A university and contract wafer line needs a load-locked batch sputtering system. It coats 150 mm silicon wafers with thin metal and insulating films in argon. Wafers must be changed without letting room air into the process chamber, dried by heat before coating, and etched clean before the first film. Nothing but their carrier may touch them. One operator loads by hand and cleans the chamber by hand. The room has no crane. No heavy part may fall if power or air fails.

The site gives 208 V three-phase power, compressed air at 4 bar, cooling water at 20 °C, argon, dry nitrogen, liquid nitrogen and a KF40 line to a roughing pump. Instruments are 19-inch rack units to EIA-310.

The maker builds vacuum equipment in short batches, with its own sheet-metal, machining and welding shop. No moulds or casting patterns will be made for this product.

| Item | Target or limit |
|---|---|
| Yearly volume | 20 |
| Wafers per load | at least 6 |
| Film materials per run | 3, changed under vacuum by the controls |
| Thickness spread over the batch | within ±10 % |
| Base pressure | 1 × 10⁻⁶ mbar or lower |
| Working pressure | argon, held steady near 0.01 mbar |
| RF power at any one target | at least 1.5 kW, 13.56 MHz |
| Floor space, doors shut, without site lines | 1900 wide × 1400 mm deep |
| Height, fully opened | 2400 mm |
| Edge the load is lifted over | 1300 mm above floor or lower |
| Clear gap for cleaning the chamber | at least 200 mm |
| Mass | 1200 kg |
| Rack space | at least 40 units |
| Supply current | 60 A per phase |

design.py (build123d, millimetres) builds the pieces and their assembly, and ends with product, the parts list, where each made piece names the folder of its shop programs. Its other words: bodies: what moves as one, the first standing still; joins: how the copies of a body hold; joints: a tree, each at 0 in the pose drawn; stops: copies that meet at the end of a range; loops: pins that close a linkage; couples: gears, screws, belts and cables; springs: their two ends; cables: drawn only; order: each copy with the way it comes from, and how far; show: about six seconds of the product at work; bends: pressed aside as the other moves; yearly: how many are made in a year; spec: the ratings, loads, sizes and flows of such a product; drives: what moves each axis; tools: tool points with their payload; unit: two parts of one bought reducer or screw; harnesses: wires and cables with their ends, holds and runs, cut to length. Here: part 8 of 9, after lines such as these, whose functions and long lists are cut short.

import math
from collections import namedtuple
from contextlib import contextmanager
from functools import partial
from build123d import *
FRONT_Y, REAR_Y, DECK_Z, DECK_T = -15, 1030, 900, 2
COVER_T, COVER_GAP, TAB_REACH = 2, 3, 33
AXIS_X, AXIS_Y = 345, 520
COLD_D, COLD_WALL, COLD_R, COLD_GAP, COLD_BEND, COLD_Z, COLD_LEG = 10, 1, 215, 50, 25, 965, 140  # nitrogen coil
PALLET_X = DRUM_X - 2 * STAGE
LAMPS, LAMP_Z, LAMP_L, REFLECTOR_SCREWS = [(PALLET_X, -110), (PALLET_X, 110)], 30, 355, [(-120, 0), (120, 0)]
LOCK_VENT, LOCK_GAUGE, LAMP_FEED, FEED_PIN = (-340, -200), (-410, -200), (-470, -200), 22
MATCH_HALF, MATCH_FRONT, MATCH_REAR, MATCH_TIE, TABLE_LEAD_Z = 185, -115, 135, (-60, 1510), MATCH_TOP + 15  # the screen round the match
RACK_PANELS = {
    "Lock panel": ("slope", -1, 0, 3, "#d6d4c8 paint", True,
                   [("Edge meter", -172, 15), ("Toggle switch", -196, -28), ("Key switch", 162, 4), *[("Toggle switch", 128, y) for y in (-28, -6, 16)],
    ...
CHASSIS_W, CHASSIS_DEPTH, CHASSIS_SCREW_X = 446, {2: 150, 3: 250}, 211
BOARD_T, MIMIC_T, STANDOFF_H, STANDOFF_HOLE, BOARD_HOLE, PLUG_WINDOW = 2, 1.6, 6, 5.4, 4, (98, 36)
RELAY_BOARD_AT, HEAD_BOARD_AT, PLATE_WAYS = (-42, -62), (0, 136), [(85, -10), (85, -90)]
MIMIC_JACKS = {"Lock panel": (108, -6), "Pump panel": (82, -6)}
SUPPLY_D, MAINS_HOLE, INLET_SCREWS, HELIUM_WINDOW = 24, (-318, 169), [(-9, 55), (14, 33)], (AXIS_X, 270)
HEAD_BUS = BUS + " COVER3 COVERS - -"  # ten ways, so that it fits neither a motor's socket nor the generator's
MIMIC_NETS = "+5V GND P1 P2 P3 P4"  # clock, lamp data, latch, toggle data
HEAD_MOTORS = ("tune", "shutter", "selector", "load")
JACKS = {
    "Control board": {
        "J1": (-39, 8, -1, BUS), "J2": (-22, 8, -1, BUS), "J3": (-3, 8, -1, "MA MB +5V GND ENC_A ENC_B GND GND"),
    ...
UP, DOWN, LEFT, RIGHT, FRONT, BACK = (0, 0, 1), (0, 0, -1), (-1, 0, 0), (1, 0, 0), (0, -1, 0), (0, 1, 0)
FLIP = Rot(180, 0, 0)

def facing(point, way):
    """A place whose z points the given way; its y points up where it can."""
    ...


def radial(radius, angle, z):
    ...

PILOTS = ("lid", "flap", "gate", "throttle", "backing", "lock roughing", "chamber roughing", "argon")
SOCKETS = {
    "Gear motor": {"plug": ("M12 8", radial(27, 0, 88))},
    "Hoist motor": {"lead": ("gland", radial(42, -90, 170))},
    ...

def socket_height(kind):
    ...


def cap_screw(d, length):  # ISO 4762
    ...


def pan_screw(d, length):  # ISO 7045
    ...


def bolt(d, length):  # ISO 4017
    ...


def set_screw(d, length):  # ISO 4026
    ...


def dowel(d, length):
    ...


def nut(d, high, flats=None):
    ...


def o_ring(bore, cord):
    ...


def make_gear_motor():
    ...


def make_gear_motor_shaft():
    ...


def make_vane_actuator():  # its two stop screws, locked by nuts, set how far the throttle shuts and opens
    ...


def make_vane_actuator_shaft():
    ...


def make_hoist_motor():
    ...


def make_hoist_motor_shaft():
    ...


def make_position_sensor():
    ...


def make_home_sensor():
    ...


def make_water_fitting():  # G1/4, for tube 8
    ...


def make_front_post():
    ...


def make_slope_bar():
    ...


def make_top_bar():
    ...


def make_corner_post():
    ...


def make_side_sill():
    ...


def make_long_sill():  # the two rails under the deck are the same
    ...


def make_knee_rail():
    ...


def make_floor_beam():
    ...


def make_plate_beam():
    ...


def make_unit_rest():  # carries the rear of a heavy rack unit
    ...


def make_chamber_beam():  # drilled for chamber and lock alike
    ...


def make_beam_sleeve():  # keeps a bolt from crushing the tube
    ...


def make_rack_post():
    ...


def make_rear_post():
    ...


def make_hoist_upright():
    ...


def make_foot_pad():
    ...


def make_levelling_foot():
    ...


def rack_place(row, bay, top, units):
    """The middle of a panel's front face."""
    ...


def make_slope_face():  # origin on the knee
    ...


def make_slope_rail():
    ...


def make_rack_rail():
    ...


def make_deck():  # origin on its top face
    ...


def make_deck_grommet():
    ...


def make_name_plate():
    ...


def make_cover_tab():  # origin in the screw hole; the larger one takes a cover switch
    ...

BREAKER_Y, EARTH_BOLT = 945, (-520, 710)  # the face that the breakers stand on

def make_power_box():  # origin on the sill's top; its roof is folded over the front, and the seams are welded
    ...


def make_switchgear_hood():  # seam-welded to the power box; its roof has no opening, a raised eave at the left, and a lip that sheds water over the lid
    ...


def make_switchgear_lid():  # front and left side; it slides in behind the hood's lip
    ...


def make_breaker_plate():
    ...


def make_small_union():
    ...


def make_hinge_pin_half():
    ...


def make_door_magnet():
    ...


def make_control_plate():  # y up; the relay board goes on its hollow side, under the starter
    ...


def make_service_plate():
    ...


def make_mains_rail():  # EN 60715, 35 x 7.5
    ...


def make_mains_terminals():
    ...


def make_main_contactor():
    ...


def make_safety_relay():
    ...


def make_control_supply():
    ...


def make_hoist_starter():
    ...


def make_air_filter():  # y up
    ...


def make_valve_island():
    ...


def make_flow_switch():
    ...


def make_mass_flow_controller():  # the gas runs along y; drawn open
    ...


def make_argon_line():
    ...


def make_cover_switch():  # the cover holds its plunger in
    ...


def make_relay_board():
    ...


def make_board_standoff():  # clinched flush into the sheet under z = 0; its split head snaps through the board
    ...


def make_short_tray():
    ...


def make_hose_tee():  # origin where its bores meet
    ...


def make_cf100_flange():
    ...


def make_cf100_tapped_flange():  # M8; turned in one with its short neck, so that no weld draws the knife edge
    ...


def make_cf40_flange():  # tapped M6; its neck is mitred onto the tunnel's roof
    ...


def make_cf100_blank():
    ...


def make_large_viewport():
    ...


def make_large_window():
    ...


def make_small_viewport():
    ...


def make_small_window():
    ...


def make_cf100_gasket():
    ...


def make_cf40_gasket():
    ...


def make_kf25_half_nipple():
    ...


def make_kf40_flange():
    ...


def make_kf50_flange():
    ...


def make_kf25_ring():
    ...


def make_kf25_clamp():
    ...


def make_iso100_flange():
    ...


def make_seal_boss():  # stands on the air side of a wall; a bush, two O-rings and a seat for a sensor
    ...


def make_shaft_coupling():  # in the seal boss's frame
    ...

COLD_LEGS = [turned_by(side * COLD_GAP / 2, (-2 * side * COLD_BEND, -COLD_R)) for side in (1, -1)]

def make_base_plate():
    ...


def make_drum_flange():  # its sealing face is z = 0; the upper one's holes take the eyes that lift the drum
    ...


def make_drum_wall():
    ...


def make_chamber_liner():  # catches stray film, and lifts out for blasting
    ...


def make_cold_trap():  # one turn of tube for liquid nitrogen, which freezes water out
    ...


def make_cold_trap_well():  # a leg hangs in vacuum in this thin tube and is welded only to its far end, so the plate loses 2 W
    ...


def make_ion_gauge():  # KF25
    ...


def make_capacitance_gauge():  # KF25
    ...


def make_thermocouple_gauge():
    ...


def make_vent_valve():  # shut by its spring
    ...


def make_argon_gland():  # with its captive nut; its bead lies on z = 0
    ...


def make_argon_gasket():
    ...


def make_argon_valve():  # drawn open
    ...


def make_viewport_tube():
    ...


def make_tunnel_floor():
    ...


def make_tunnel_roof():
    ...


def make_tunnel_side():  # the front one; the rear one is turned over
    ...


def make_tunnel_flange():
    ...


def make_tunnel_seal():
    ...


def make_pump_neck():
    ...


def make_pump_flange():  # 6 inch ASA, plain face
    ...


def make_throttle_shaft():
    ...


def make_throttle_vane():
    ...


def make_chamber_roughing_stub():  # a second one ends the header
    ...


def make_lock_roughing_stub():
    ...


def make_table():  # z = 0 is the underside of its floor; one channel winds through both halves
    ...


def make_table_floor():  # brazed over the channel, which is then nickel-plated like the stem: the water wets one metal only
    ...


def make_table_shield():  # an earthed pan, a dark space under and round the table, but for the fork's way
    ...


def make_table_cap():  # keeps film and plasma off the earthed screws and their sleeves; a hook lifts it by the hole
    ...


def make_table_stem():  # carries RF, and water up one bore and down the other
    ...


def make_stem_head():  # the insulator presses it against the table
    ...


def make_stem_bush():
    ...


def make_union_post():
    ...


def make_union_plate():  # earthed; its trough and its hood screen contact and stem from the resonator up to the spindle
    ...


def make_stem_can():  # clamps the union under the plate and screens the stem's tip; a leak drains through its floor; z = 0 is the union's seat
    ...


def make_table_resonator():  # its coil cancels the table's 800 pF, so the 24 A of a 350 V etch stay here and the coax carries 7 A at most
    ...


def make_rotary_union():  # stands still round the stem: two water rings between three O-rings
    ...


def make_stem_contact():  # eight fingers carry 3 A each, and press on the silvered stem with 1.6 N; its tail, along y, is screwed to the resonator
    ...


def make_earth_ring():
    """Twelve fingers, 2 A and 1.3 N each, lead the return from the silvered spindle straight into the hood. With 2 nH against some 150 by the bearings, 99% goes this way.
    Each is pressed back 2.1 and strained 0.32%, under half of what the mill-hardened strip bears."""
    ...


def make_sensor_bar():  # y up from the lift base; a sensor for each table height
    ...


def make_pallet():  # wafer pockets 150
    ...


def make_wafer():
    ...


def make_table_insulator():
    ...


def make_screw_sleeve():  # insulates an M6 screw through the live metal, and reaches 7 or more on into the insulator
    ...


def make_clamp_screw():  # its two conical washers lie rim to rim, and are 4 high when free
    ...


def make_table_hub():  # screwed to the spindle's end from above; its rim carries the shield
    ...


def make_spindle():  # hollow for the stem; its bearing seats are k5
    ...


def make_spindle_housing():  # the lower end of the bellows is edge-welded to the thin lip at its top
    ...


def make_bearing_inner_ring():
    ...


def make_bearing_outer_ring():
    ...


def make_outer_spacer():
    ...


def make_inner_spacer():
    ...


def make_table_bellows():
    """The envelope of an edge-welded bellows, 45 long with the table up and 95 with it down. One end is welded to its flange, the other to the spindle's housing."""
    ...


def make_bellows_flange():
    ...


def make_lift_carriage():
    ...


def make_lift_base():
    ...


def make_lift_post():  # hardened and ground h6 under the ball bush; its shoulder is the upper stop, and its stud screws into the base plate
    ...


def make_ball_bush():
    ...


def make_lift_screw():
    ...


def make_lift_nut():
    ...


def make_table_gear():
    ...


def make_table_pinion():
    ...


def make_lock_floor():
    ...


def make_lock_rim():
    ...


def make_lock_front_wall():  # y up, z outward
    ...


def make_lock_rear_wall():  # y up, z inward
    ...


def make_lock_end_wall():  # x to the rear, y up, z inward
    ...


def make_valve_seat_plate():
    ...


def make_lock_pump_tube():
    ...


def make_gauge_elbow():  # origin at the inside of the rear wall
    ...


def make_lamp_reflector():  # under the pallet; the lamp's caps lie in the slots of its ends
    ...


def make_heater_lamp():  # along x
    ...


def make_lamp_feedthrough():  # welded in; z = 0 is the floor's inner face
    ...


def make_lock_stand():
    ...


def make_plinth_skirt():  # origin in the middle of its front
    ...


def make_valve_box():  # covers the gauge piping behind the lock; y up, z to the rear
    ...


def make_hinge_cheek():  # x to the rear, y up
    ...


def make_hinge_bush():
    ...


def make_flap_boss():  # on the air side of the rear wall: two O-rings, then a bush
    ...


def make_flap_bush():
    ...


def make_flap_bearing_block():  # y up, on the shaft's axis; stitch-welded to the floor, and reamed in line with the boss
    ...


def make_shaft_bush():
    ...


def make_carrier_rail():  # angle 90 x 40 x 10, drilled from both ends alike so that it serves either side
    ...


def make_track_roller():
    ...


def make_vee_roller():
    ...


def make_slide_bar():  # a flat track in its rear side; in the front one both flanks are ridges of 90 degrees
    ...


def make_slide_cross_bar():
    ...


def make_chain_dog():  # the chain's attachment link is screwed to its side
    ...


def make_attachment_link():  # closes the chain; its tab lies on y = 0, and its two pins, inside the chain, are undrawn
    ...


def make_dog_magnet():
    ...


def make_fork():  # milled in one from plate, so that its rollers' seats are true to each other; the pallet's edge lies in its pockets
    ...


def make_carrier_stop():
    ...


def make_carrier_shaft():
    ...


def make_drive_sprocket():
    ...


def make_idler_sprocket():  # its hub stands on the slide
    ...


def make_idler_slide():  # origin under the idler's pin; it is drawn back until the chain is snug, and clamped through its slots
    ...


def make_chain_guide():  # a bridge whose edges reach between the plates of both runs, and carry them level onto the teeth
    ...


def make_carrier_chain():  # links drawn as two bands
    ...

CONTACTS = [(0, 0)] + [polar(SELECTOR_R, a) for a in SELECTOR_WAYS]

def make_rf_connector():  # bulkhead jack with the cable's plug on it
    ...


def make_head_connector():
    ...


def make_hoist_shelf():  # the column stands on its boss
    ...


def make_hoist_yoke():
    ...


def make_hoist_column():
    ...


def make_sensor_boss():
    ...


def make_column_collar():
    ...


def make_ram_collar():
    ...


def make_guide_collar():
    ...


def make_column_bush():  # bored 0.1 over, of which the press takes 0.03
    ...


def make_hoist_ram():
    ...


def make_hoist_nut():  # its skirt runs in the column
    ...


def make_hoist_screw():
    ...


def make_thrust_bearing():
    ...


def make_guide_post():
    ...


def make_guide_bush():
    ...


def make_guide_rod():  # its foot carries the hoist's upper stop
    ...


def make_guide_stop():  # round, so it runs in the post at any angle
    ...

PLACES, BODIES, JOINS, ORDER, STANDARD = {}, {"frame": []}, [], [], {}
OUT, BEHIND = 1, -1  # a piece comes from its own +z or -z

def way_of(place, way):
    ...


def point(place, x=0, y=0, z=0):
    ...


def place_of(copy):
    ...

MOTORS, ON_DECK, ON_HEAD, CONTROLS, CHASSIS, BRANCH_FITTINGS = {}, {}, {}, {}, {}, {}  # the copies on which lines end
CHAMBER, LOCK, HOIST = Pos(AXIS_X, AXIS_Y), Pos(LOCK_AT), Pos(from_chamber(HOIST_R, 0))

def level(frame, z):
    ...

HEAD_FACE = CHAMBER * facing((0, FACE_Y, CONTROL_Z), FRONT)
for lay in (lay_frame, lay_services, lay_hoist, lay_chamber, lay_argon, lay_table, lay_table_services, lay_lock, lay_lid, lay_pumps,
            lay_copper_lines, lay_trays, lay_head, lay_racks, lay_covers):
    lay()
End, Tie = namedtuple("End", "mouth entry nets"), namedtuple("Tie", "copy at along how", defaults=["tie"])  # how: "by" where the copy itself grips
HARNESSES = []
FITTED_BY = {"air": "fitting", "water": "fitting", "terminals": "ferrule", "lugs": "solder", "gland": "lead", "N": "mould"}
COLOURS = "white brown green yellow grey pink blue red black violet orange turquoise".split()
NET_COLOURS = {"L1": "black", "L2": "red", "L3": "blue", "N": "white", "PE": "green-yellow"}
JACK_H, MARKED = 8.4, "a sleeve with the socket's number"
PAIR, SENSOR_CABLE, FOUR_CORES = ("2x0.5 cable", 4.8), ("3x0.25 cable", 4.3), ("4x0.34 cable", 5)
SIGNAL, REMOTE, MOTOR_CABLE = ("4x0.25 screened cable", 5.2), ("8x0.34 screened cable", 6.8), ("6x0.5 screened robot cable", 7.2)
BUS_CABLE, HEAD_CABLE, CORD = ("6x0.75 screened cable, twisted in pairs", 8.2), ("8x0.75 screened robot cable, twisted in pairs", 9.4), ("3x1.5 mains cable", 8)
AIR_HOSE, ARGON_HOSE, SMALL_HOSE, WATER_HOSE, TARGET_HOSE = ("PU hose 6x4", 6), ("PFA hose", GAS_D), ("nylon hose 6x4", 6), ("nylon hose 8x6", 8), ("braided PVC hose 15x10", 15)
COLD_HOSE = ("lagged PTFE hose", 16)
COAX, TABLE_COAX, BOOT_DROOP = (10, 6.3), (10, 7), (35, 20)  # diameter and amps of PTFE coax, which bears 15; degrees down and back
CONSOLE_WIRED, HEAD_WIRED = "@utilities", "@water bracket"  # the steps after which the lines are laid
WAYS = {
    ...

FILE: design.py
    "Backing air a": (0, [320, (-370, 710, 425), (-400, 695, 410), (-495, 615, 315)], 0),
    "Lock roughing air a": (0, [375, (-350, 695, 435), (-355, 685, 450), (-350, 600, 610), (-345, 595, 625), (-330, 590, 630),
        Tie("Backing pipe-1", (-215, 594.9, 638.9), RIGHT), 225, (-185, 585, 630), (-180, 565, 630), (-175, 455, 635), (-185, 435, 635)], 0),
    "Chamber roughing air a": (30, [285, (-370, 610, 630), Tie("Backing pipe-1", (-315, 606.3, 638.4), RIGHT), 380, (-20, 610, 630),
        Tie("Foreline branch-1", (-16.6, 520, 635.2), FRONT), 185], 100),
    "Argon air a": (30, [0, (-350, 460, 410), (-360, 390, 350), (560, 400, 350)], 30, "Long tray-1"),
    "Nitrogen supply": (120, [375, (-300, 770, 240)], 30),
    "Chamber nitrogen": (80, [310, (-265, 490, 350), Tie("Short tray-4", (-264.5, 474.7, 472), UP), 375, (-250, 480, 570), Tie("Foreline branch-1", (12.9, 446.1, 644.3), (0.6, -0.3, 0.7)), 350], 25),
    "Lock nitrogen": (30, [430, (-290, 740, 350), (-290, 490, 350), Tie("Short tray-4", (-280.5, 474.7, 472), UP), 725, (-290, 490, 840), (-290, 420, 910),
        (-400, 260, 920)], 30),
    "Argon supply": (15, [630, (490, 690, 220)], 165),
    "Cold trap feed": (80, [1170, (390, 315, 540), (440, 420, 440), (475, 560, 410), (480, 640, 290), (480, 880, 290)], 90),
    "Cold trap vent": (80, [1165, (300, 330, 560), (340, 480, 470), (330, 560, 440), (230, 620, 290), (230, 880, 290)], 90),
    "Turbo water in": (0, [395, (-405, 955, 650), (-410, 920, 625), (-445, 815, 495), (-475, 780, 455)], 0),
    "Turbo water out": (0, [415, (-465, 725, 455), (-430, 765, 485), (-405, 920, 585)], 0),
    "Generator water": (35, [160, (-220, 970, 430), Tie("Short tray-3", (-230.8, 920, 428), FRONT), 580, (-150, 510, 390)], 40),
    "Purge valve water": (0, [410, (-110, 505, 270), (-115, 525, 285), (-160, 545, 370), (-170, 570, 390), (-170, 755, 390),
        Tie("Short tray-3", (-167.5, 795, 387.7), BACK), 475, (-170, 940, 390), (-175, 960, 395), (-190, 970, 415), (-260, 970, 495), (-275, 975, 495), (-375, 995, 470),
        (-395, 1000, 480)], 0),
    "Table water in": (0, [595, (-395, 940, 535), (-375, 920, 540), (-205, 870, 580), (-40, 820, 615), (-20, 805, 620), (-10, 780, 620),
        Tie("Foreline branch-1", (-0.2, 660, 626.8), FRONT), 725, (10, 535, 620), (25, 505, 615), (45, 495, 605), (195, 475, 535), (350, 450, 460), (390, 455, 465),
        (410, 455, 495), (410, 455, 525), (405, 460, 540), (390, 475, 555)], 0),
    "Table water out": (0, [1170, (408, 457, 576), (424, 441, 550), (425, 440, 466), (416, 446, 445), (400, 458, 433), (291, 530, 420), (160, 537, 420), (23, 545, 420),
        (-108, 551, 420), (-245, 561, 418), (-268, 584, 405), (-270, 640, 372), (-271, 747, 367), (-271, 767, 346)], 0),
    "Water drain": (35, [410, (-290, 860, 170)], 45),
    "Target feed": (75, [760], 60),
    "Target return": (55, [1175, (-270, 950, 600), (-270, 960, 410)], 45),
    "Target drain": (70, [675, (-370, 960, 140), (-370, 920, 510)], 55),
    "Target feed loop": (30, [265, (710, 880, 1620), (680, 935, 1605), (620, 950, 1570), Tie("Rear box-1", (560, 947.7, 1570), LEFT), 1110, (400, 950, 1570),
        (220, 965, 1480), (180, 975, 1300), (290, 965, 1120)], 80),
    "Cathode 1 feed": (0, [550, (525, 355, 1330), (520, 390, 1365), (515, 460, 1385), (495, 540, 1390), (465, 615, 1385), (430, 675, 1365), (405, 705, 1330)], 0),
    "Cathode 2 feed": (0, [545, (400, 755, 1330), (375, 725, 1365), (335, 685, 1385), (285, 620, 1395), (220, 550, 1385), (180, 505, 1365), (155, 480, 1330)], 0),
    "Cathode 3 feed": (45, [895, (700, 920, 1430), (670, 890, 1430), (520, 890, 1430), (480, 880, 1480), (490, 480, 1330)], 35),
    "Target return loop": (70, [840, (200, 905, 1050), (290, 930, 990), (390, 905, 1060), (480, 900, 1090)], 100),
    "Cathode 2 return": (0, [755, (255, 885, 1320), (275, 890, 1340), (275, 900, 1395), (245, 895, 1450), (210, 865, 1465), (180, 815, 1445), (145, 720, 1395),
        (105, 515, 1355), (100, 465, 1320)], 0),
}


def socket(copy, name=None):
    """An end on a bought unit; a name without a number is the first copy."""
    copy = copy if copy[-1].isdigit() else f"{copy}-1"
    unit = SOCKETS[copy.rsplit("-", 1)[0]]
    kind, at, *row = unit[name or next(iter(unit))]
    more = {"pitch": row[1]} if row else {"keyed": MARKED} if kind.startswith(("M", "C13", "D-sub")) else {}
    return end_on(copy, FITTED_BY.get(kind, kind), level(place_of(copy) * at, socket_height(kind)), **more)


def end_on(copy, by, mouth, **more):
    return End(mouth, {**({"on": copy} if copy else {}), "by": by, "at": point(mouth), "out": way_of(mouth, OUT), "row": way_of(mouth, Plane(mouth).x_dir), **more}, [])


def jack(board, ref):
    x, y, side, nets = JACKS[board.rsplit("-", 1)[0]][ref]
    mouth = place_of(board) * facing((x, y, BOARD_T + JACK_H if side > 0 else -JACK_H), (0, 0, side))
    return End(mouth, {"board": board, "ref": ref, "out": way_of(mouth, OUT), "keyed": MARKED}, nets.split())


def line(name, start, end, after, cover=None, **contents):
    """A harness of one run."""
    lead, (length, *way), tail, *duct = WAYS.get(name, (0, [0], 0))
    via, holds = ["a", length] + [point(start.mouth, z=lead)] * bool(lead), {}
    for stop in way:
        if isinstance(stop, Tie):
            via.append(f"tie {len(holds) + 1}")
            holds[via[-1]] = {stop.how: stop.copy, "at": list(stop.at), "along": list(stop.along)}
        else:
            via.append(list(stop) if isinstance(stop, tuple) else stop)
    via += [point(end.mouth, z=tail)] * bool(tail) + ["b"]
    run = {"via": via, **({"in": duct[0]} if duct else {} if length else {"dressed": True}), **({"cover": cover} if cover else {})}
    HARNESSES.append({"name": name, "after": after, "ends": {"a": start.entry, "b": end.entry}, "holds": holds, "runs": [run], **contents})


def cable(name, kind, start, end, amps=0.05, nets="", pins=(), after=CONSOLE_WIRED):
    """Its cores leave the first end in the order of the pins there; pins: where they arrive, if not in the same order."""
    nets = nets.split() or start.nets[:len(pins) or int(kind[0].split("x")[0])]
    loads = amps if isinstance(amps, tuple) else (amps,) * len(nets)
    cores = [[net, str(k + 1), str(pins[k] if pins else k + 1), NET_COLOURS.get(net.split("_")[0], COLOURS[k]), 0 if net == "PE" else loads[k] if k < len(loads) else 0.05]
             for k, net in enumerate(nets)]
    line(name, start, end, after, cables=[{"kind": kind[0], "d": kind[1], "from": "a", "to": "b", "cores": cores}])


def singles(name, size, start, end, amps, nets):
    wires = [[net, f"a.{k}", f"b.{k}", f"{size} mm2 600 V {NET_COLOURS[net.split('_')[0]]}", amps * (net != "PE")] for k, net in enumerate(nets.split(), 1)]
    line(name, start, end, CONSOLE_WIRED, "ties" if wires[1:] else None, wires=wires)


def coax(name, kind, start, end, after=CONSOLE_WIRED):
    line(name, start, end, after, cables=[{"kind": "black flex coax, 50 ohm", "d": kind[0], "from": "a", "to": "b", "amps": kind[1]}])


def hose(name, kind, colour, start, end, after=CONSOLE_WIRED):
    line(name, start, end, after, cables=[{"kind": f"{colour} {kind[0]}", "d": kind[1], "from": "a", "to": "b"}])

def wire_supply():
    """The supply cable passes the water joints in its sheath, and is stripped inside the power box."""
    clamp, amps = (MAINS_HOLE[0], REAR_Y - COVER_T - 8, MAINS_HOLE[1]), {"L1": 45, "L2": 45, "L3": 45, "N": 10, "PE": 0}
    ends = {"wall": end_on(None, "open", facing((MAINS_HOLE[0], REAR_Y + 40, MAINS_HOLE[1]), FRONT)).entry, "strip": {"by": "strip", "at": [-530, 900, 290], "along": list(LEFT)},
            "breaker": socket("Main breaker", "line").entry, "bars": socket("Branch breakers", "neutral").entry}
    runs = [["wall", 51, "clamp", 340, [-335, 945, 200], [-400, 902, 275], "strip"],
            {"via": ["strip", 645, [-600, 900, 340], [-600, 900, 410], [-600, 900, 740], point(socket("Main breaker", "line").mouth, z=45), "breaker"], "cover": "ties"},
            {"via": ["strip", 340, [-585, 905, 260], [-590, 920, 150], [-610, 970, 140], point(socket("Branch breakers", "neutral").mouth, z=35), "bars"], "cover": "ties"}]
    pins = ("breaker.1", "breaker.2", "breaker.3", "bars.1", "bars.2")
    HARNESSES.append({"name": "Mains feed", "after": CONSOLE_WIRED, "ends": ends, "holds": {"clamp": {"by": "Mains inlet-1", "at": list(clamp), "along": list(FRONT)}}, "runs": runs,
                      "cables": [{"kind": "5x16 mains cable", "d": SUPPLY_D, "from": "wall", "to": "strip",
                                  "cores": [[net, str(k), str(k), NET_COLOURS[net], load] for k, (net, load) in enumerate(amps.items(), 1)]}],
                      "wires": [[net, f"strip.{k}", pin, f"16 mm2 600 V {NET_COLOURS[net]}", load] for k, ((net, load), pin) in enumerate(zip(amps.items(), pins), 1)]})


def wire_mains():
    main, bank, contactor = [partial(socket, unit) for unit in ("Main breaker", "Branch breakers", "Main contactor")]
    singles("Frame earth", 16, bank("earth"), end_on("Breaker plate-1", "ring M8", Plane((EARTH_BOLT[0], BREAKER_Y, EARTH_BOLT[1]), BACK, DOWN).location), 0, "PE")
    singles("Contactor feed", 16, main("load"), contactor("line"), 42, "L1_MAIN L2_MAIN L3_MAIN")
    singles("Switched bus", 16, contactor("load"), bank("bus"), 42, "L1_BUS L2_BUS L3_BUS")
    singles("Control tap", 16, main("tap"), bank("tap"), 3, "L1_MAIN")  # the control breaker lies ahead of the contactor
    cable("RF mains", ("4x2.5 mains cable", 10.5), bank("RF"), socket("RF generator", "mains"), 11, "L1_RF L2_RF L3_RF PE")
    cable("Heater mains", ("3x4 mains cable", 11.5), bank("heater"), socket("Heater supply", "mains"), 16, "L1_HEAT L2_HEAT PE")
    for name, amps in (("compressor", 9), ("roughing", 6)):
        cable(f"{name.title()} mains", ("4x2.5 mains cable", 10.5), bank(name), socket("Mains terminals", name), amps, "L1_{0} L2_{0} L3_{0} PE".format(name.upper()))
    for name, unit, phase, amps in (("control", "Control supply", 1, 2.5), ("hoist", "Hoist starter", 2, 2), ("turbo", "Turbo controller", 3, 2.5),
                                    ("gauge", "Gauge controller", 3, 0.9), ("pressure", "Pressure controller", 3, 0.2), ("flow", "Flow controller", 3, 0.5)):
        cable(f"{name.title()} mains", CORD, bank(name), socket(unit, "mains"), amps, f"L{phase}_{name.upper()} N PE")
    cable("Hoist motor", ("4x1.5 mains cable", 8.6), socket("Hoist starter", "motor"), socket("Hoist motor"), 2, "L1_WINDING L2_WINDING N PE")
    cable("Lamp feed", ("2x2.5 silicone cable", 8.8), socket("Heater supply", "out"), socket("Lamp feedthrough"), 16, "L1_LAMP L2_LAMP")
    cable("Turbo pump", ("8x1 screened cable", 10), socket("Turbo controller", "pump"), socket("Turbo pump", "plug"), (4, 4, 4), "U V W PE HALL1 HALL2 NTC1 NTC2")
    cold = socket("Cryopump", "cold head")
    cable("Cold head", ("4x1.5 mains cable", 8.6), cold, end_on(None, "open", level(cold.mouth, 170) * FLIP), 1, "L1_COLD L2_COLD L3_COLD PE")  # on to the compressor


def wire_lamps():
    """Both lamps lie between the two pins of the feedthrough."""
    for side, name, net in ((-1, "Left", "L1_LAMP"), (1, "Right", "L2_LAMP")):
        way, x, low = (side, 0, 0), PALLET_X + side * (LAMP_L / 2 + 26), 12
        ends = {"pin": end_on("Lamp feedthrough-1", "screw", LOCK * facing((LAMP_FEED[0] + side * 7.2, LAMP_FEED[1], low), way)).entry}
        ends |= {f"lamp {k}": end_on(f"Heater lamp-{k}", "lead", LOCK * facing((PALLET_X + side * LAMP_L / 2, y, LAMP_Z), way)).entry for k, (_, y) in enumerate(LAMPS, 1)}
        runs = [["pin", 0, point(LOCK, x, LAMP_FEED[1], low), "fork"]]
        runs += [["fork", 0, point(LOCK, x, y - 25, low), point(LOCK, x, y, LAMP_Z), f"lamp {k}"] for k, (_, y) in enumerate(LAMPS, 1)]
        HARNESSES.append({"name": f"{name} lamp leads", "after": "Heater lamp-2", "ends": ends, "holds": {"fork": {"at": point(LOCK, x, -170, low), "along": list(BACK)}},
                          "runs": [{"via": via, "dressed": True} for via in runs], "wires": [[net, "pin.1", f"lamp {k}.1", "1.5 mm2 PTFE white", 8] for k in (1, 2)]})


def wire_interlocks():
    relays, safety = partial(jack, "Relay board-1"), partial(socket, "Safety relay")
    cable("Control supply", ("2x1.5 cable", 7), relays("J1"), socket("Control supply", "out"), 6)
    cable("Safety relay", FOUR_CORES, relays("J2"), safety("board"), (0.5, 0.5))
    cable("Stop button", FOUR_CORES, safety("stop"), socket("Stop button"), nets="S11 S12 S21 S22")
    cable("Contactor coil", PAIR, safety("coil"), socket("Main contactor", "coil"), 0.3, "COIL GND")
    cable("Valve island", ("12x0.34 cable", 8), relays("J5"), socket("Valve island", "plug"), 0.2, pins=(*range(1, 11), 24, 25))
    cable("Hoist coils", ("3x0.5 cable", 5.2), relays("J6"), socket("Hoist starter", "coils"), 0.12)
    cable("RF interlock", REMOTE, relays("J7"), socket("RF generator", "remote"))
    for k, name in enumerate(("Hoist down", "Hoist up")):
        sensor_cable(name, relays(f"J{8 + k}"), f"Position sensor-{k + 1}")
    for k, (name, unit) in enumerate((("Throttle", MOTORS["throttle"][0]), ("Gate", "Gate valve"), ("Flap", MOTORS["flap"][0]), ("Lid", "Lid cylinder"))):
        cable(f"{name} reeds", FOUR_CORES, relays(f"J{10 + k}"), socket(unit, "reeds"))
    for k, name in enumerate(("Target", "Table")):
        cable(f"{name} flow switch", PAIR, relays(f"J{14 + k}"), socket(f"Flow switch-{k + 1}", "plug"), pins=(1, 4))
    for k, name in enumerate(("Left", "Right", "Rear")):
        cable(f"{name} cover switch", PAIR, relays(f"J{16 + k}"), socket(f"Cover switch-{k + 1}"))


def wire_head_covers():
    """The switches of the left cover, the roof and the right cover feed the selector's sensor, whose output closes the RF interlock."""
    ends = {"plug": jack("Head board-1", "J2"), **{side: socket(ON_HEAD[side]) for side in ("left", "roof", "right", "selector")}}
    near = {name: point(end.mouth, z=40) for name, end in ends.items()}
    holds = {"side": {"at": [120, 590, 1650], "along": list(BACK)}, "rear": {"at": [AXIS_X - 40, 870, 1630], "along": list(RIGHT)},
             "far": {"at": [570, 660, 1640], "along": list(FRONT)}}
    runs = [["plug", 0, near["plug"], [120, 450, 1650], "side"], ["side", 0, near["left"], "left"], ["side", 0, [150, 760, 1640], "rear"], ["rear", 0, near["roof"], "roof"],
            ["rear", 0, [480, 830, 1630], [570, 710, 1640], "far"], ["far", 0, near["right"], "right"],
            ["far", 0, [560, 520, 1650], [450, 485, 1710], point(ends["selector"].mouth, z=70), "selector"]]
    loop = (("COVER3", "plug.1", "left.1"), ("COVER4", "left.2", "roof.1"), ("COVER5", "roof.2", "right.1"), ("COVER6", "right.2", "selector.1"),
            ("COVERS", "selector.4", "plug.2"), ("GND", "plug.3", "selector.3"))
    HARNESSES.append({"name": "Head cover switches", "after": HEAD_WIRED, "ends": {name: end.entry for name, end in ends.items()}, "holds": holds,
                      "runs": [{"via": via, "dressed": True, "cover": "sleeve"} for via in runs], "wires": [[*link, f"AWG22 {colour}", 0.05] for link, colour in zip(loop, COLOURS)]})


def sensor_cable(name, start, copy, after=CONSOLE_WIRED, kind=SENSOR_CABLE):
    cable(f"{name} sensor", kind, start, socket(copy), pins=(1, 4, 3), after=after)


def motor_cable(name, start, after=CONSOLE_WIRED):
    cable(f"{name.title()} motor", MOTOR_CABLE, start, socket(MOTORS[name][0]), (1.5, 1.5), after=after)


def wire_racks():
    """Supply and RS-485 run from the relay board through all six chassis."""
    chain = ("Speed", "Table", "Pump", "Lock", "Timer", "Heater")
    speed, table, pump, lock, _, heater = boards = [partial(jack, CHASSIS[f"{name} panel"]) for name in chain]
    for name, start, board in zip(chain, [jack("Relay board-1", "J3")] + [board("J2") for board in boards], boards):
        cable(f"{name} bus", BUS_CABLE, start, board("J1"), (0.6, 1.8, 3, 1.8))
    for name, board in (("table", speed), ("lift", table), ("sprocket", lock)):
        motor_cable(name, board("J3"))
    sensor_cable("Table home", speed("J7"), "Home sensor", kind=("3x0.25 flex cable", 4.3))
    for k, name in enumerate(("Table up", "Table midway", "Table down")):
        sensor_cable(name, table(f"J{7 + k}"), f"Position sensor-{k + 3}")
    for k, (name, side) in enumerate((("Carrier home", "Left"), ("Carrier out", "Right"))):
        sensor_cable(name, lock(f"J{8 + k}"), f"Carrier sensor-{k + 1}")
        cable(f"{side} lid button", PAIR, lock(f"J{7 + 3 * k}"), socket(f"Lid button-{k + 1}"))
    cable("Plinth lamp", PAIR, lock("J6"), socket(CONTROLS["Plinth panel"]["Pilot lamp"][0]))
    for k, (name, board) in enumerate((("Chamber", pump), ("Lock", lock)), 1):
        cable(f"{name} vent valve", PAIR, board("J5"), socket(f"Vent valve-{k}", "plug"), 0.25, pins=(4, 3))
        cable(f"{name} gauge tube", SIGNAL, board("J11"), socket(f"Thermocouple gauge-{k}"))
    cable("Cryopump diode", ("2x0.25 screened cable", 4.5), pump("J12"), socket("Cryopump"))
    cable("Turbo remote", ("6x0.34 screened cable", 6.2), pump("J4"), socket("Turbo controller", "remote"))
    cable("Heater remote", ("6x0.34 screened cable", 6.2), heater("J4"), socket("Heater supply", "remote"))
    cable("Lock thermocouple", ("2x0.25 thermocouple cable", 4), heater("J11"), socket("Lamp feedthrough", "thermocouple"))
    cable("Heat limit", ("2x0.25 thermocouple cable", 4), socket("Heater supply", "limit"), socket("Lamp feedthrough", "limit"), nets="LIMIT LIMIT_0V")
    cable("Heater interlock", PAIR, socket("Heater supply", "interlock"), socket("Lid cylinder", "shut"), 0.2, "HEAT_24V HEAT_COIL", (1, 4))
    cable("Lock gate", FOUR_CORES, lock("J4"), socket("Lock gate valve", "plug"), 0.1, pins=(1, 3, 2, 4))
    cable("Vent dial", SENSOR_CABLE, speed("J12"), socket(CONTROLS["Vent panel"]["Small dial"][0]), pins=(2, 1, 3))
    cable("Ion gauge", ("6x0.75 screened cable", 8.2), socket("Gauge controller", "gauge"), socket("Ion gauge"), (3, 3, 3), "FILAMENT1 FILAMENT2 RETURN GRID COLLECTOR CASE")
    cable("Filament switch", SENSOR_CABLE, socket("Gauge controller", "remote"), socket(CONTROLS["Gauge switch panel"]["Toggle switch"][0]), nets="FIRST COMMON SECOND")
    cable("Capacitance gauge", SIGNAL, socket("Pressure controller", "gauge"), socket("Capacitance gauge"), (0.5, 0.5), "GAUGE_24V GAUGE_0V READING READING_0V", (7, 5, 2, 12))
    cable("Pressure signal", ("2x0.25 screened cable", 4.5), socket("Pressure controller", "out"), socket("Flow controller", "in"), nets="DEMAND DEMAND_0V")
    cable("Mass flow controller", ("6x0.34 screened cable", 6.2), socket("Flow controller", "valve"), socket("Mass flow controller"), (0.2, 0.2, 0.2),
          "+15V -15V FLOW_0V SET FLOW SET_0V", (7, 6, 5, 8, 2, 12))


def wire_head():
    """Each line to the head has a bulkhead in the deck, and above it a loop for the hoist's travel."""
    board, amps = partial(jack, "Head board-1"), (0.2, 1.6, 3, 1.6)
    cable("Head bus", HEAD_CABLE, jack("Relay board-1", "J4"), socket(ON_DECK["control"]), amps)
    cable("Head bus loop", HEAD_CABLE, socket(ON_HEAD["control"], "outer"), socket(ON_DECK["control"], "outer"), amps, HEAD_BUS.rstrip(" -"))
    cable("Head board", HEAD_CABLE, board("J1"), socket(ON_HEAD["control"]), amps, after=HEAD_WIRED)
    for k, name in enumerate(HEAD_MOTORS):
        motor_cable(name, board(f"J{4 + k}"), HEAD_WIRED)
    sensor_cable("Shutter", board("J3"), "Position sensor-6", HEAD_WIRED)
    shared = HARNESSES[-1]  # the fan takes its supply from the same plug
    shared["ends"]["fan"] = socket("Match fan").entry
    shared["runs"].append({"via": ["a", 0, [440, 330, 1690], [405, 460, 1641], [405, 570, 1636], "fan"], "dressed": True, "cover": "twisted"})
    shared["wires"] = [["+24V", "a.1", "fan.1", "AWG26 red", 0.13], ["GND", "a.4", "fan.2", "AWG26 black", 0.13]]
    contact = end_on(f"Selector contact-{len(CONTACTS)}", "solder", CHAMBER * Pos(CONTACTS[-1]) * radial(10, -90, TABLE_LEAD_Z))
    coax("RF line", COAX, socket("RF generator", "RF"), socket(ON_DECK["RF"]))
    coax("Table RF lead", TABLE_COAX, contact, socket(ON_HEAD["table RF"]), "@front screen")
    coax("Table RF line", TABLE_COAX, socket(ON_DECK["table RF"]), socket("Table resonator"))
    boot = end_on(ON_HEAD["RF"], "mould", socket(ON_HEAD["RF"], "outer").mouth * Rot(*BOOT_DROOP, 0))
    coax("RF loop", COAX, boot, socket(ON_DECK["RF"], "outer"))
    coax("Table RF loop", TABLE_COAX, socket(ON_HEAD["table RF"], "outer"), socket(ON_DECK["table RF"], "outer"))


def loom(name, plug, front, hubs, parts, after, lead=()):
    """Single wires behind a panel. They part at the hubs, and a net that several controls share runs on from one to the next.
    parts: for each kind of control, the nets on the lugs of each copy."""
    controls = sorted(((copy, nets.split()) for kind, each in parts.items() for copy, nets in zip(CONTROLS[name][kind], each)), key=lambda c: point(place_of(c[0]))[::2])
    ends, spots = {copy: socket(copy) for copy, _ in controls}, {f"hub {k}": point(front, *at) for k, at in enumerate(hubs, 1)}

    def nearest(at, among):
        return min(among, key=lambda hub: math.dist(spots[hub], at))

    runs = [["plug", 0, *[point(front, *p) for p in lead], "hub 1"]] + [[nearest(spots[hub], list(spots)[:k]), 0, hub] for k, hub in enumerate(spots) if k]
    runs += [[nearest(end.entry["at"], spots), 0, point(end.mouth, z=18), copy] for copy, end in ends.items()]
    last, wires = {net: f"plug.{plug.nets.index(net) + 1}" for net in plug.nets}, []
    for copy, nets in controls:
        for pin, net in enumerate(nets, 1):
            colour = {"GND": "black", "+5V": "red", "+24V": "orange"}.get(net, COLOURS[plug.nets.index(net) % 7])
            wires.append([net, last[net], f"{copy}.{pin}", f"AWG24 {colour}", 0.1])
            last[net] = f"{copy}.{pin}"
    HARNESSES.append({"name": name, "after": after, "ends": {"plug": plug.entry, **{copy: end.entry for copy, end in ends.items()}},
                      "holds": {hub: {"at": at, "along": list(RIGHT) if hubs[1:] else way_of(front, OUT)} for hub, at in spots.items()},
                      "runs": [{"via": via, "dressed": True, **({"cover": "ties"} if via[-1] in spots else {})} for via in runs], "wires": wires})


def wire_panels():
    key, dial = ["P5 GND P6"], ["GND POT +5V"]
    for name, parts in {
        "Lock panel": {"Key switch": key, "Edge meter": ["METER1 GND"]},
        "Pump panel": {"Key switch": key, "Edge meter": ["METER1 GND"], "Upright meter": ["METER2 GND"], "Push button": ["P7 GND"]},
        "Timer panel": {"Small dial": dial, "Timer display": ["+5V GND P9 P10"], "Keypad": ["P1 P2 P3 P4 P5 P6 P7 P8"]},
        "Table panel": {"Large dial": dial, "Toggle switch": ["P1 GND"], "Green lamp": ["GND METER1"]},
        "Speed panel": {"Large dial": dial, "Toggle switch": ["P1 GND", "P2 GND"], "Pilot lamp": ["+24V LAMP"]},
        "Heater panel": {"Heat controller": ["+24V GND METER2 IN6"], "Ammeter": ["METER1 GND"], "Pilot lamp": ["+24V LAMP"], "Push button": ["P3 GND", "P4 GND"],
                         "Toggle switch": ["P1 GND", "P2 GND"]},
    }.items():
        where, (x, y, *_) = RACK_PANELS[name][:4], JACKS["Control board"]["J13"]
        loom(name, jack(CHASSIS[name], "J13"), rack_place(*where), [(x, y, 50 - CHASSIS_DEPTH[where[3]])], parts, CHASSIS[name])
        if name in MIMIC_JACKS:
            board, harness, nets = name.replace("panel", "mimic board-1"), HARNESSES[-1], JACKS["Control board"]["J13"][-1].split()
            harness["ends"]["mimic"] = {"board": board, "ref": "J1"}
            harness["runs"].append({"via": ["hub 1", 0, point(place_of(board), *MIMIC_JACKS[name], 45), "mimic"], "dressed": True})
            harness["wires"] += [[net, f"plug.{nets.index(net) + 1}", f"mimic.{k + 1}", f"AWG24 {colour}", 0.15]
                                 for k, (net, colour) in enumerate(zip(MIMIC_NETS.split(), ["red", "black"] + COLOURS))]
    plug = socket("Flow controller", "dials")._replace(nets="+5V GND SET1 SET2 SET3".split())
    front = rack_place(*RACK_PANELS["Gas panel"][:4])
    turn = tuple((front.inverse() * level(plug.mouth, 110)).position)
    loom("Gas panel", plug, front, [(138, 2, -90)], {"Large dial": [f"GND SET{k} +5V" for k in (1, 2, 3)]}, CONSOLE_WIRED, [turn, (turn[0], 2, turn[2]), (138, 2, -140)])
    x, y, *_ = JACKS["Head board"]["J8"]
    loom("Head control panel", jack("Head board-1", "J8"), HEAD_FACE, [(hub, 0, -75) for hub in (0, -85, 85, -170, 160)],
         {"Large dial": [f"GND POT{k} +5V" for k in (1, 2, 3)], "Small dial": ["GND POT4 +5V"], "Rocker switch": [f"P{k} GND" for k in range(1, 6)], "Push button": ["P6 GND"],
          "Edge meter": [f"METER{k} GND" for k in range(1, 7)], "Test jack": [f"TEST{k}" for k in (1, 2, 3)]}, "@head controls",
         [(-x, HEAD_BOARD_AT[1] + y, -85), (-x, 10, -85)])


def lay_hoses():
    island, air_tee, nitrogen_tee = [partial(socket, unit) for unit in ("Valve island", "Hose tee-1", "Hose tee-2")]
    purge, target_flow, table_flow = [partial(socket, unit) for unit in ("Purge valve", "Flow switch-1", "Flow switch-2")]
    turbo_in, turbo_out, nitrogen = [socket(f"Small union-{len(PLACES['Small union']) - k}") for k in (2, 1, 0)]
    hose("Air supply", AIR_HOSE, "red", socket("Air union"), socket("Air filter", "in"))
    hose("Filtered air", AIR_HOSE, "red", socket("Air filter", "out"), air_tee("in"))
    hose("Island air", AIR_HOSE, "red", air_tee("on"), island("in"))
    hose("Lock gate air", AIR_HOSE, "red", island("on"), socket("Lock gate valve", "air"))
    hose("Purge air", AIR_HOSE, "red", air_tee("off"), purge("air"))
    units = ("Lid cylinder", MOTORS["flap"][0], "Gate valve", MOTORS["throttle"][0], "Backing valve", "Lock roughing valve", "Chamber roughing valve", "Argon valve")
    for name, unit in zip(PILOTS, units):
        for port, colour in (("a", "red"), ("b", "blue")):
            if f"{name} {port}" in SOCKETS["Valve island"]:
                hose(f"{name.capitalize()} air {port}", AIR_HOSE, colour, island(f"{name} {port}"), socket(unit, port))
    hose("Nitrogen supply", SMALL_HOSE, "white", nitrogen, nitrogen_tee("in"))
    hose("Chamber nitrogen", SMALL_HOSE, "white", nitrogen_tee("on"), socket("Vent valve-1", "gas"))
    hose("Lock nitrogen", SMALL_HOSE, "white", nitrogen_tee("off"), socket("Vent valve-2", "gas"))
    hose("Argon supply", ARGON_HOSE, "white", socket("Argon gland-4"), end_on(None, "open", facing((HELIUM_WINDOW[0] + 65, REAR_Y + 5, HELIUM_WINDOW[1] - 50), FRONT)))
    for name, leg, side in zip(("feed", "vent"), COLD_LEGS, (1, -1)):  # on to the liquid nitrogen vessel
        window = facing((HELIUM_WINDOW[0] + side * 65, REAR_Y + 5, HELIUM_WINDOW[1] + 40), FRONT)
        hose(f"Cold trap {name}", COLD_HOSE, "black", end_on("Cold trap-1", "fitting", CHAMBER * facing((*leg, COLD_Z - COLD_LEG), DOWN)), end_on(None, "open", window))
    hose("Turbo water in", SMALL_HOSE, "blue", turbo_in, socket("Turbo pump", "in"))
    hose("Turbo water out", SMALL_HOSE, "red", socket("Turbo pump", "out"), turbo_out)
    table = [socket("Water union-1"), socket("RF generator", "in"), socket("RF generator", "out"), purge("water"), purge("out"), socket("Water fitting-1"),
             socket("Water fitting-2"), table_flow("in"), table_flow("out"), socket("Water union-2")]
    for name, start, end in zip(("Generator water", "Purge valve water", "Table water in", "Table water out", "Water drain"), table[::2], table[1::2]):
        hose(name, WATER_HOSE, "white", start, end)
    for name, start, end in (("Target feed", socket("Target union-1"), socket(ON_DECK["feed"])), ("Target return", socket(ON_DECK["return"]), target_flow("in")),
                             ("Target drain", target_flow("out"), socket("Target union-2"))):
        hose(name, TARGET_HOSE, "yellow", start, end)
    for name in ("feed", "return"):
        hose(f"Target {name} loop", TARGET_HOSE, "yellow", socket(ON_HEAD[name], "outer"), socket(ON_DECK[name], "outer"))
    # The water runs through the cathodes in series, each time in at the middle, so the one flow switch guards them all; its length in each hose insulates them
    source = BRANCH_FITTINGS["feed"][0]
    for k in (3, 1, 2):
        inlet, outlet = BRANCH_FITTINGS["cathodes"][2 * k - 2:2 * k]
        hose(f"Cathode {k} feed", WATER_HOSE, "white", socket(source), socket(inlet), HEAD_WIRED)
        source = outlet
    hose("Cathode 2 return", WATER_HOSE, "white", socket(BRANCH_FITTINGS["return"][0]), socket(source), HEAD_WIRED)


for lay in (wire_supply, wire_mains, wire_lamps, wire_interlocks, wire_head_covers, wire_racks, wire_head, wire_panels, lay_hoses):
    lay()


def mate(copy, standard, face):
    return [copy, standard, point(face), way_of(face, OUT)]


def placed(piece, part):
    return [at * part for at in PLACES[piece]]


if __name__ == "__main__":
    assembly = Compound(children=[
        *placed("Front post", make_front_post()),  # Front post
        *placed("Slope bar", make_slope_bar()),  # Slope bar
        *placed("Top bar", make_top_bar()),  # Top bar
        *placed("Corner post", make_corner_post()),  # Corner post
        *placed("Side sill", make_side_sill()),  # Side sill
        *placed("Cover tab", make_cover_tab()),  # Cover tab
        *placed("Long sill", make_long_sill()),  # Long sill
        *placed("Floor beam", make_floor_beam()),  # Floor beam
        *placed("Chamber beam", make_chamber_beam()),  # Chamber beam
        *placed("Plate beam", make_plate_beam()),  # Plate beam
        *placed("Control plate", make_control_plate()),  # Control plate
        *placed("Service plate", make_service_plate()),  # Service plate
        *placed("Short tray", make_short_tray()),  # Short tray
        *placed("Unit rest", make_unit_rest()),  # Unit rest
        *placed("Beam sleeve", make_beam_sleeve()),  # Beam sleeve
        *placed("Guide post", make_guide_post()),  # Guide post
        *placed("Hoist upright", make_hoist_upright()),  # Hoist upright
        *placed("Hoist shelf", make_hoist_shelf()),  # Hoist shelf
        *placed("Hoist yoke", make_hoist_yoke()),  # Hoist yoke
        *placed("Hoist column", make_hoist_column()),  # Hoist column
        *placed("Sensor boss", make_sensor_boss()),  # Sensor boss
        *placed("Rack post", make_rack_post()),  # Rack post
        *placed("Knee rail", make_knee_rail()),  # Knee rail
        *placed("Rack rail", make_rack_rail()),  # Rack rail
        *placed("Slope face", make_slope_face()),  # Slope face
        *placed("Slope rail", make_slope_rail()),  # Slope rail
        *placed("Rear post", make_rear_post()),  # Rear post
        *placed("Power box", make_power_box()),  # Power box
        *placed("Breaker plate", make_breaker_plate()),  # Breaker plate
        *placed("Switchgear hood", make_switchgear_hood()),  # Switchgear hood
        *placed("Switchgear lid", make_switchgear_lid()),  # Switchgear lid
        *placed("Hinge pin half", make_hinge_pin_half()),  # Hinge pin half
        *placed("Door magnet", make_door_magnet()),  # Door magnet
        *placed("Foot pad", make_foot_pad()),  # Foot pad
        *placed("Levelling foot", make_levelling_foot()),  # Levelling foot
        *placed("Deck", make_deck()),  # Deck
        *placed("Plinth skirt", make_plinth_skirt()),  # Plinth skirt
        *placed("Valve box", make_valve_box()),  # Valve box
        *placed("Deck grommet", make_deck_grommet()),  # Deck grommet
        *placed("Name plate", make_name_plate()),  # Name plate
        *placed("Mains rail", make_mains_rail()),  # Mains rail
        *placed("Pan screw M5x10", pan_screw(5, 10)),  # Pan screw M5x10
        *placed("Mains terminals", make_mains_terminals()),  # Mains terminals
        *placed("Main contactor", make_main_contactor()),  # Main contactor
        *placed("Safety relay", make_safety_relay()),  # Safety relay
        *placed("Control supply", make_control_supply()),  # Control supply
        *placed("Cover switch", make_cover_switch()),  # Cover switch
        *placed("Air filter", make_air_filter()),  # Air filter
        *placed("Valve island", make_valve_island()),  # Valve island
        *placed("Flow switch", make_flow_switch()),  # Flow switch
        *placed("Hose tee", make_hose_tee()),  # Hose tee
        *placed("Hoist starter", make_hoist_starter()),  # Hoist starter
        *placed("Board standoff", make_board_standoff()),  # Board standoff
        *placed("Relay board", make_relay_board()),  # Relay board
        *placed("Small union", make_small_union()),  # Small union
        *placed("Thin nut M16", nut(16, 8)),  # Thin nut M16
        *placed("RF connector", make_rf_connector()),  # RF connector
        *placed("Head connector", make_head_connector()),  # Head connector
        *placed("Thin nut M20", nut(20, 10)),  # Thin nut M20
        *placed("Thrust bearing", make_thrust_bearing()),  # Thrust bearing
        *placed("Hoist nut", make_hoist_nut()),  # Hoist nut
        *placed("Hoist screw", make_hoist_screw()),  # Hoist screw
        *placed("Hoist ram", make_hoist_ram()),  # Hoist ram
        *placed("Set screw M6x10", set_screw(6, 10)),  # Set screw M6x10
        *placed("Column bush", make_column_bush()),  # Column bush
        *placed("Hoist motor", make_hoist_motor()),  # Hoist motor
        *placed("Hoist motor shaft", make_hoist_motor_shaft()),  # Hoist motor shaft
        *placed("Cap screw M6x45", cap_screw(6, 45)),  # Cap screw M6x45
        *placed("Position sensor", make_position_sensor()),  # Position sensor
        *placed("Column collar", make_column_collar()),  # Column collar
        *placed("Set screw M4x6", set_screw(4, 6)),  # Set screw M4x6
        *placed("Guide rod", make_guide_rod()),  # Guide rod
        *placed("Guide stop", make_guide_stop()),  # Guide stop
        *placed("Bolt M8x35", bolt(8, 35)),  # Bolt M8x35
        *placed("Guide bush", make_guide_bush()),  # Guide bush
        *placed("Ram collar", make_ram_collar()),  # Ram collar
        *placed("Guide collar", make_guide_collar()),  # Guide collar
        *placed("Base plate", make_base_plate()),  # Base plate
        *placed("Pump neck", make_pump_neck()),  # Pump neck
        *placed("Pump flange", make_pump_flange()),  # Pump flange
        *placed("Seal boss", make_seal_boss()),  # Seal boss
        *placed("Shaft bush", make_shaft_bush()),  # Shaft bush
        *placed("O-ring 12x2.5", o_ring(12, 2.5)),  # O-ring 12x2.5
        *placed("Bolt M20x40", bolt(20, 40)),  # Bolt M20x40
        *placed("Chamber roughing stub", make_chamber_roughing_stub()),  # Chamber roughing stub
        *placed("KF40 flange", make_kf40_flange()),  # KF40 flange
        *placed("KF25 half nipple", make_kf25_half_nipple()),  # KF25 half nipple
        *placed("Argon gland", make_argon_gland()),  # Argon gland
        *placed("Cold trap well", make_cold_trap_well()),  # Cold trap well
        *placed("Cold trap", make_cold_trap()),  # Cold trap
        *placed("Vane actuator", make_vane_actuator()),  # Vane actuator
        *placed("Vane actuator shaft", make_vane_actuator_shaft()),  # Vane actuator shaft
        *placed("Shaft coupling", make_shaft_coupling()),  # Shaft coupling
        *placed("Throttle shaft", make_throttle_shaft()),  # Throttle shaft
        *placed("Cap screw M4x45", cap_screw(4, 45)),  # Cap screw M4x45
        *placed("Throttle vane", make_throttle_vane()),  # Throttle vane
        *placed("Cap screw M4x10", cap_screw(4, 10)),  # Cap screw M4x10
        *placed("O-ring 655x7", o_ring(655, 7)),  # O-ring 655x7
        *placed("Drum wall", make_drum_wall()),  # Drum wall
        *placed("Drum flange", make_drum_flange()),  # Drum flange
        *placed("Tunnel floor", make_tunnel_floor()),  # Tunnel floor
        *placed("Tunnel side", make_tunnel_side()),  # Tunnel side
        *placed("Tunnel roof", make_tunnel_roof()),  # Tunnel roof
        *placed("Tunnel flange", make_tunnel_flange()),  # Tunnel flange
        *placed("CF40 flange", make_cf40_flange()),  # CF40 flange
        *placed("CF100 tapped flange", make_cf100_tapped_flange()),  # CF100 tapped flange
        *placed("CF100 gasket", make_cf100_gasket()),  # CF100 gasket
        *placed("CF100 blank", make_cf100_blank()),  # CF100 blank
        *placed("Viewport tube", make_viewport_tube()),  # Viewport tube
        *placed("CF100 flange", make_cf100_flange()),  # CF100 flange
        *placed("Large viewport", make_large_viewport()),  # Large viewport
        *placed("Large window", make_large_window()),  # Large window
        *placed("Bolt M8x50", bolt(8, 50)),  # Bolt M8x50
        *placed("Nut M8", nut(8, 6.8)),  # Nut M8
        *placed("CF40 gasket", make_cf40_gasket()),  # CF40 gasket
        *placed("Small viewport", make_small_viewport()),  # Small viewport
        *placed("Small window", make_small_window()),  # Small window
        *placed("Cap screw M6x25", cap_screw(6, 25)),  # Cap screw M6x25
        *placed("Bolt M10x65", bolt(10, 65)),  # Bolt M10x65
        *placed("KF25 ring", make_kf25_ring()),  # KF25 ring
        *placed("Ion gauge", make_ion_gauge()),  # Ion gauge
        *placed("KF25 clamp", make_kf25_clamp()),  # KF25 clamp
        *placed("Capacitance gauge", make_capacitance_gauge()),  # Capacitance gauge
        *placed("Thermocouple gauge", make_thermocouple_gauge()),  # Thermocouple gauge
        *placed("Vent valve", make_vent_valve()),  # Vent valve
        *placed("Argon gasket", make_argon_gasket()),  # Argon gasket
        *placed("Argon valve", make_argon_valve()),  # Argon valve
        *placed("Argon line", make_argon_line()),  # Argon line
        *placed("Mass flow controller", make_mass_flow_controller()),  # Mass flow controller
        *placed("Lift post", make_lift_post()),  # Lift post
        *placed("Spindle housing", make_spindle_housing()),  # Spindle housing

        *placed("Table bellows", make_table_bellows()),  # Table bellows
        *placed("Bellows flange", make_bellows_flange()),  # Bellows flange
        *placed("O-ring 40x3.5", o_ring(40, 3.5)),  # O-ring 40x3.5
        *placed("O-ring 56x3.5", o_ring(56, 3.5)),  # O-ring 56x3.5
        *placed("Spindle", make_spindle()),  # Spindle
        *placed("Stem bush", make_stem_bush()),  # Stem bush
        *placed("Bearing inner ring", make_bearing_inner_ring()),  # Bearing inner ring
        *placed("Bearing outer ring", make_bearing_outer_ring()),  # Bearing outer ring
        *placed("Inner spacer", make_inner_spacer()),  # Inner spacer
        *placed("Outer spacer", make_outer_spacer()),  # Outer spacer
        *placed("Lift carriage", make_lift_carriage()),  # Lift carriage
        *placed("Dowel 10x40", dowel(10, 40)),  # Dowel 10x40
        *placed("Cap screw M6x20", cap_screw(6, 20)),  # Cap screw M6x20
        *placed("Ball bush", make_ball_bush()),  # Ball bush
        *placed("Gear motor", make_gear_motor()),  # Gear motor
        *placed("Gear motor shaft", make_gear_motor_shaft()),  # Gear motor shaft
        *placed("Table gear", make_table_gear()),  # Table gear
        *placed("Table pinion", make_table_pinion()),  # Table pinion
        *placed("Lift nut", make_lift_nut()),  # Lift nut
        *placed("Lift screw", make_lift_screw()),  # Lift screw
        *placed("Cap screw M4x16", cap_screw(4, 16)),  # Cap screw M4x16
        *placed("Union post", make_union_post()),  # Union post
        *placed("Home sensor", make_home_sensor()),  # Home sensor
        *placed("Lift base", make_lift_base()),  # Lift base
        *placed("Table hub", make_table_hub()),  # Table hub
        *placed("Table shield", make_table_shield()),  # Table shield
        *placed("Table insulator", make_table_insulator()),  # Table insulator
        *placed("Table stem", make_table_stem()),  # Table stem
        *placed("Stem head", make_stem_head()),  # Stem head
        *placed("O-ring 30x2.5", o_ring(30, 2.5)),  # O-ring 30x2.5
        *placed("Table floor", make_table_floor()),  # Table floor
        *placed("Table", make_table()),  # Table
        *placed("Screw sleeve", make_screw_sleeve()),  # Screw sleeve
        *placed("Clamp screw", make_clamp_screw()),  # Clamp screw
        *placed("Table cap", make_table_cap()),  # Table cap
        *placed("Pallet", make_pallet()),  # Pallet
        *placed("Wafer", make_wafer()),  # Wafer
        *placed("Chamber liner", make_chamber_liner()),  # Chamber liner
        *placed("Rotary union", make_rotary_union()),  # Rotary union
        *placed("O-ring 20x2.5", o_ring(20, 2.5)),  # O-ring 20x2.5
        *placed("Stem can", make_stem_can()),  # Stem can
        *placed("Water fitting", make_water_fitting()),  # Water fitting
        *placed("Stem contact", make_stem_contact()),  # Stem contact
        *placed("Earth ring", make_earth_ring()),  # Earth ring
        *placed("Table resonator", make_table_resonator()),  # Table resonator
        *placed("Union plate", make_union_plate()),  # Union plate
        *placed("Sensor bar", make_sensor_bar()),  # Sensor bar
        *placed("Lock stand", make_lock_stand()),  # Lock stand
        *placed("Tunnel seal", make_tunnel_seal()),  # Tunnel seal
        *placed("Lock floor", make_lock_floor()),  # Lock floor
        *placed("Flap bearing block", make_flap_bearing_block()),  # Flap bearing block
        *placed("Lock front wall", make_lock_front_wall()),  # Lock front wall
        *placed("Lock rear wall", make_lock_rear_wall()),  # Lock rear wall
        *placed("Lock end wall", make_lock_end_wall()),  # Lock end wall
        *placed("Lock rim", make_lock_rim()),  # Lock rim
        *placed("Valve seat plate", make_valve_seat_plate()),  # Valve seat plate
        *placed("Lock pump tube", make_lock_pump_tube()),  # Lock pump tube
        *placed("ISO100 flange", make_iso100_flange()),  # ISO100 flange
        *placed("Lock roughing stub", make_lock_roughing_stub()),  # Lock roughing stub
        *placed("KF50 flange", make_kf50_flange()),  # KF50 flange
        *placed("Gauge elbow", make_gauge_elbow()),  # Gauge elbow
        *placed("Lamp feedthrough", make_lamp_feedthrough()),  # Lamp feedthrough
        *placed("Flap boss", make_flap_boss()),  # Flap boss
        *placed("Flap bush", make_flap_bush()),  # Flap bush
        *placed("Hinge cheek", make_hinge_cheek()),  # Hinge cheek
        *placed("Hinge bush", make_hinge_bush()),  # Hinge bush
        *placed("Lamp reflector", make_lamp_reflector()),  # Lamp reflector
        *placed("Heater lamp", make_heater_lamp()),  # Heater lamp
        *placed("Track roller", make_track_roller()),  # Track roller
        *placed("Vee roller", make_vee_roller()),  # Vee roller
        *placed("Carrier rail", make_carrier_rail()),  # Carrier rail
        *placed("Carrier shaft", make_carrier_shaft()),  # Carrier shaft
        *placed("Drive sprocket", make_drive_sprocket()),  # Drive sprocket
        *placed("Idler sprocket", make_idler_sprocket()),  # Idler sprocket
        *placed("Idler slide", make_idler_slide()),  # Idler slide
        *placed("Chain guide", make_chain_guide()),  # Chain guide
        *placed("Carrier stop", make_carrier_stop()),  # Carrier stop
        *placed("Carrier chain", make_carrier_chain()),  # Carrier chain
        *placed("Slide cross bar", make_slide_cross_bar()),  # Slide cross bar
        *placed("Chain dog", make_chain_dog()),  # Chain dog
        *placed("Dog magnet", make_dog_magnet()),  # Dog magnet
        *placed("Attachment link", make_attachment_link()),  # Attachment link
        *placed("Fork", make_fork()),  # Fork
        *placed("Slide bar", make_slide_bar()),  # Slide bar
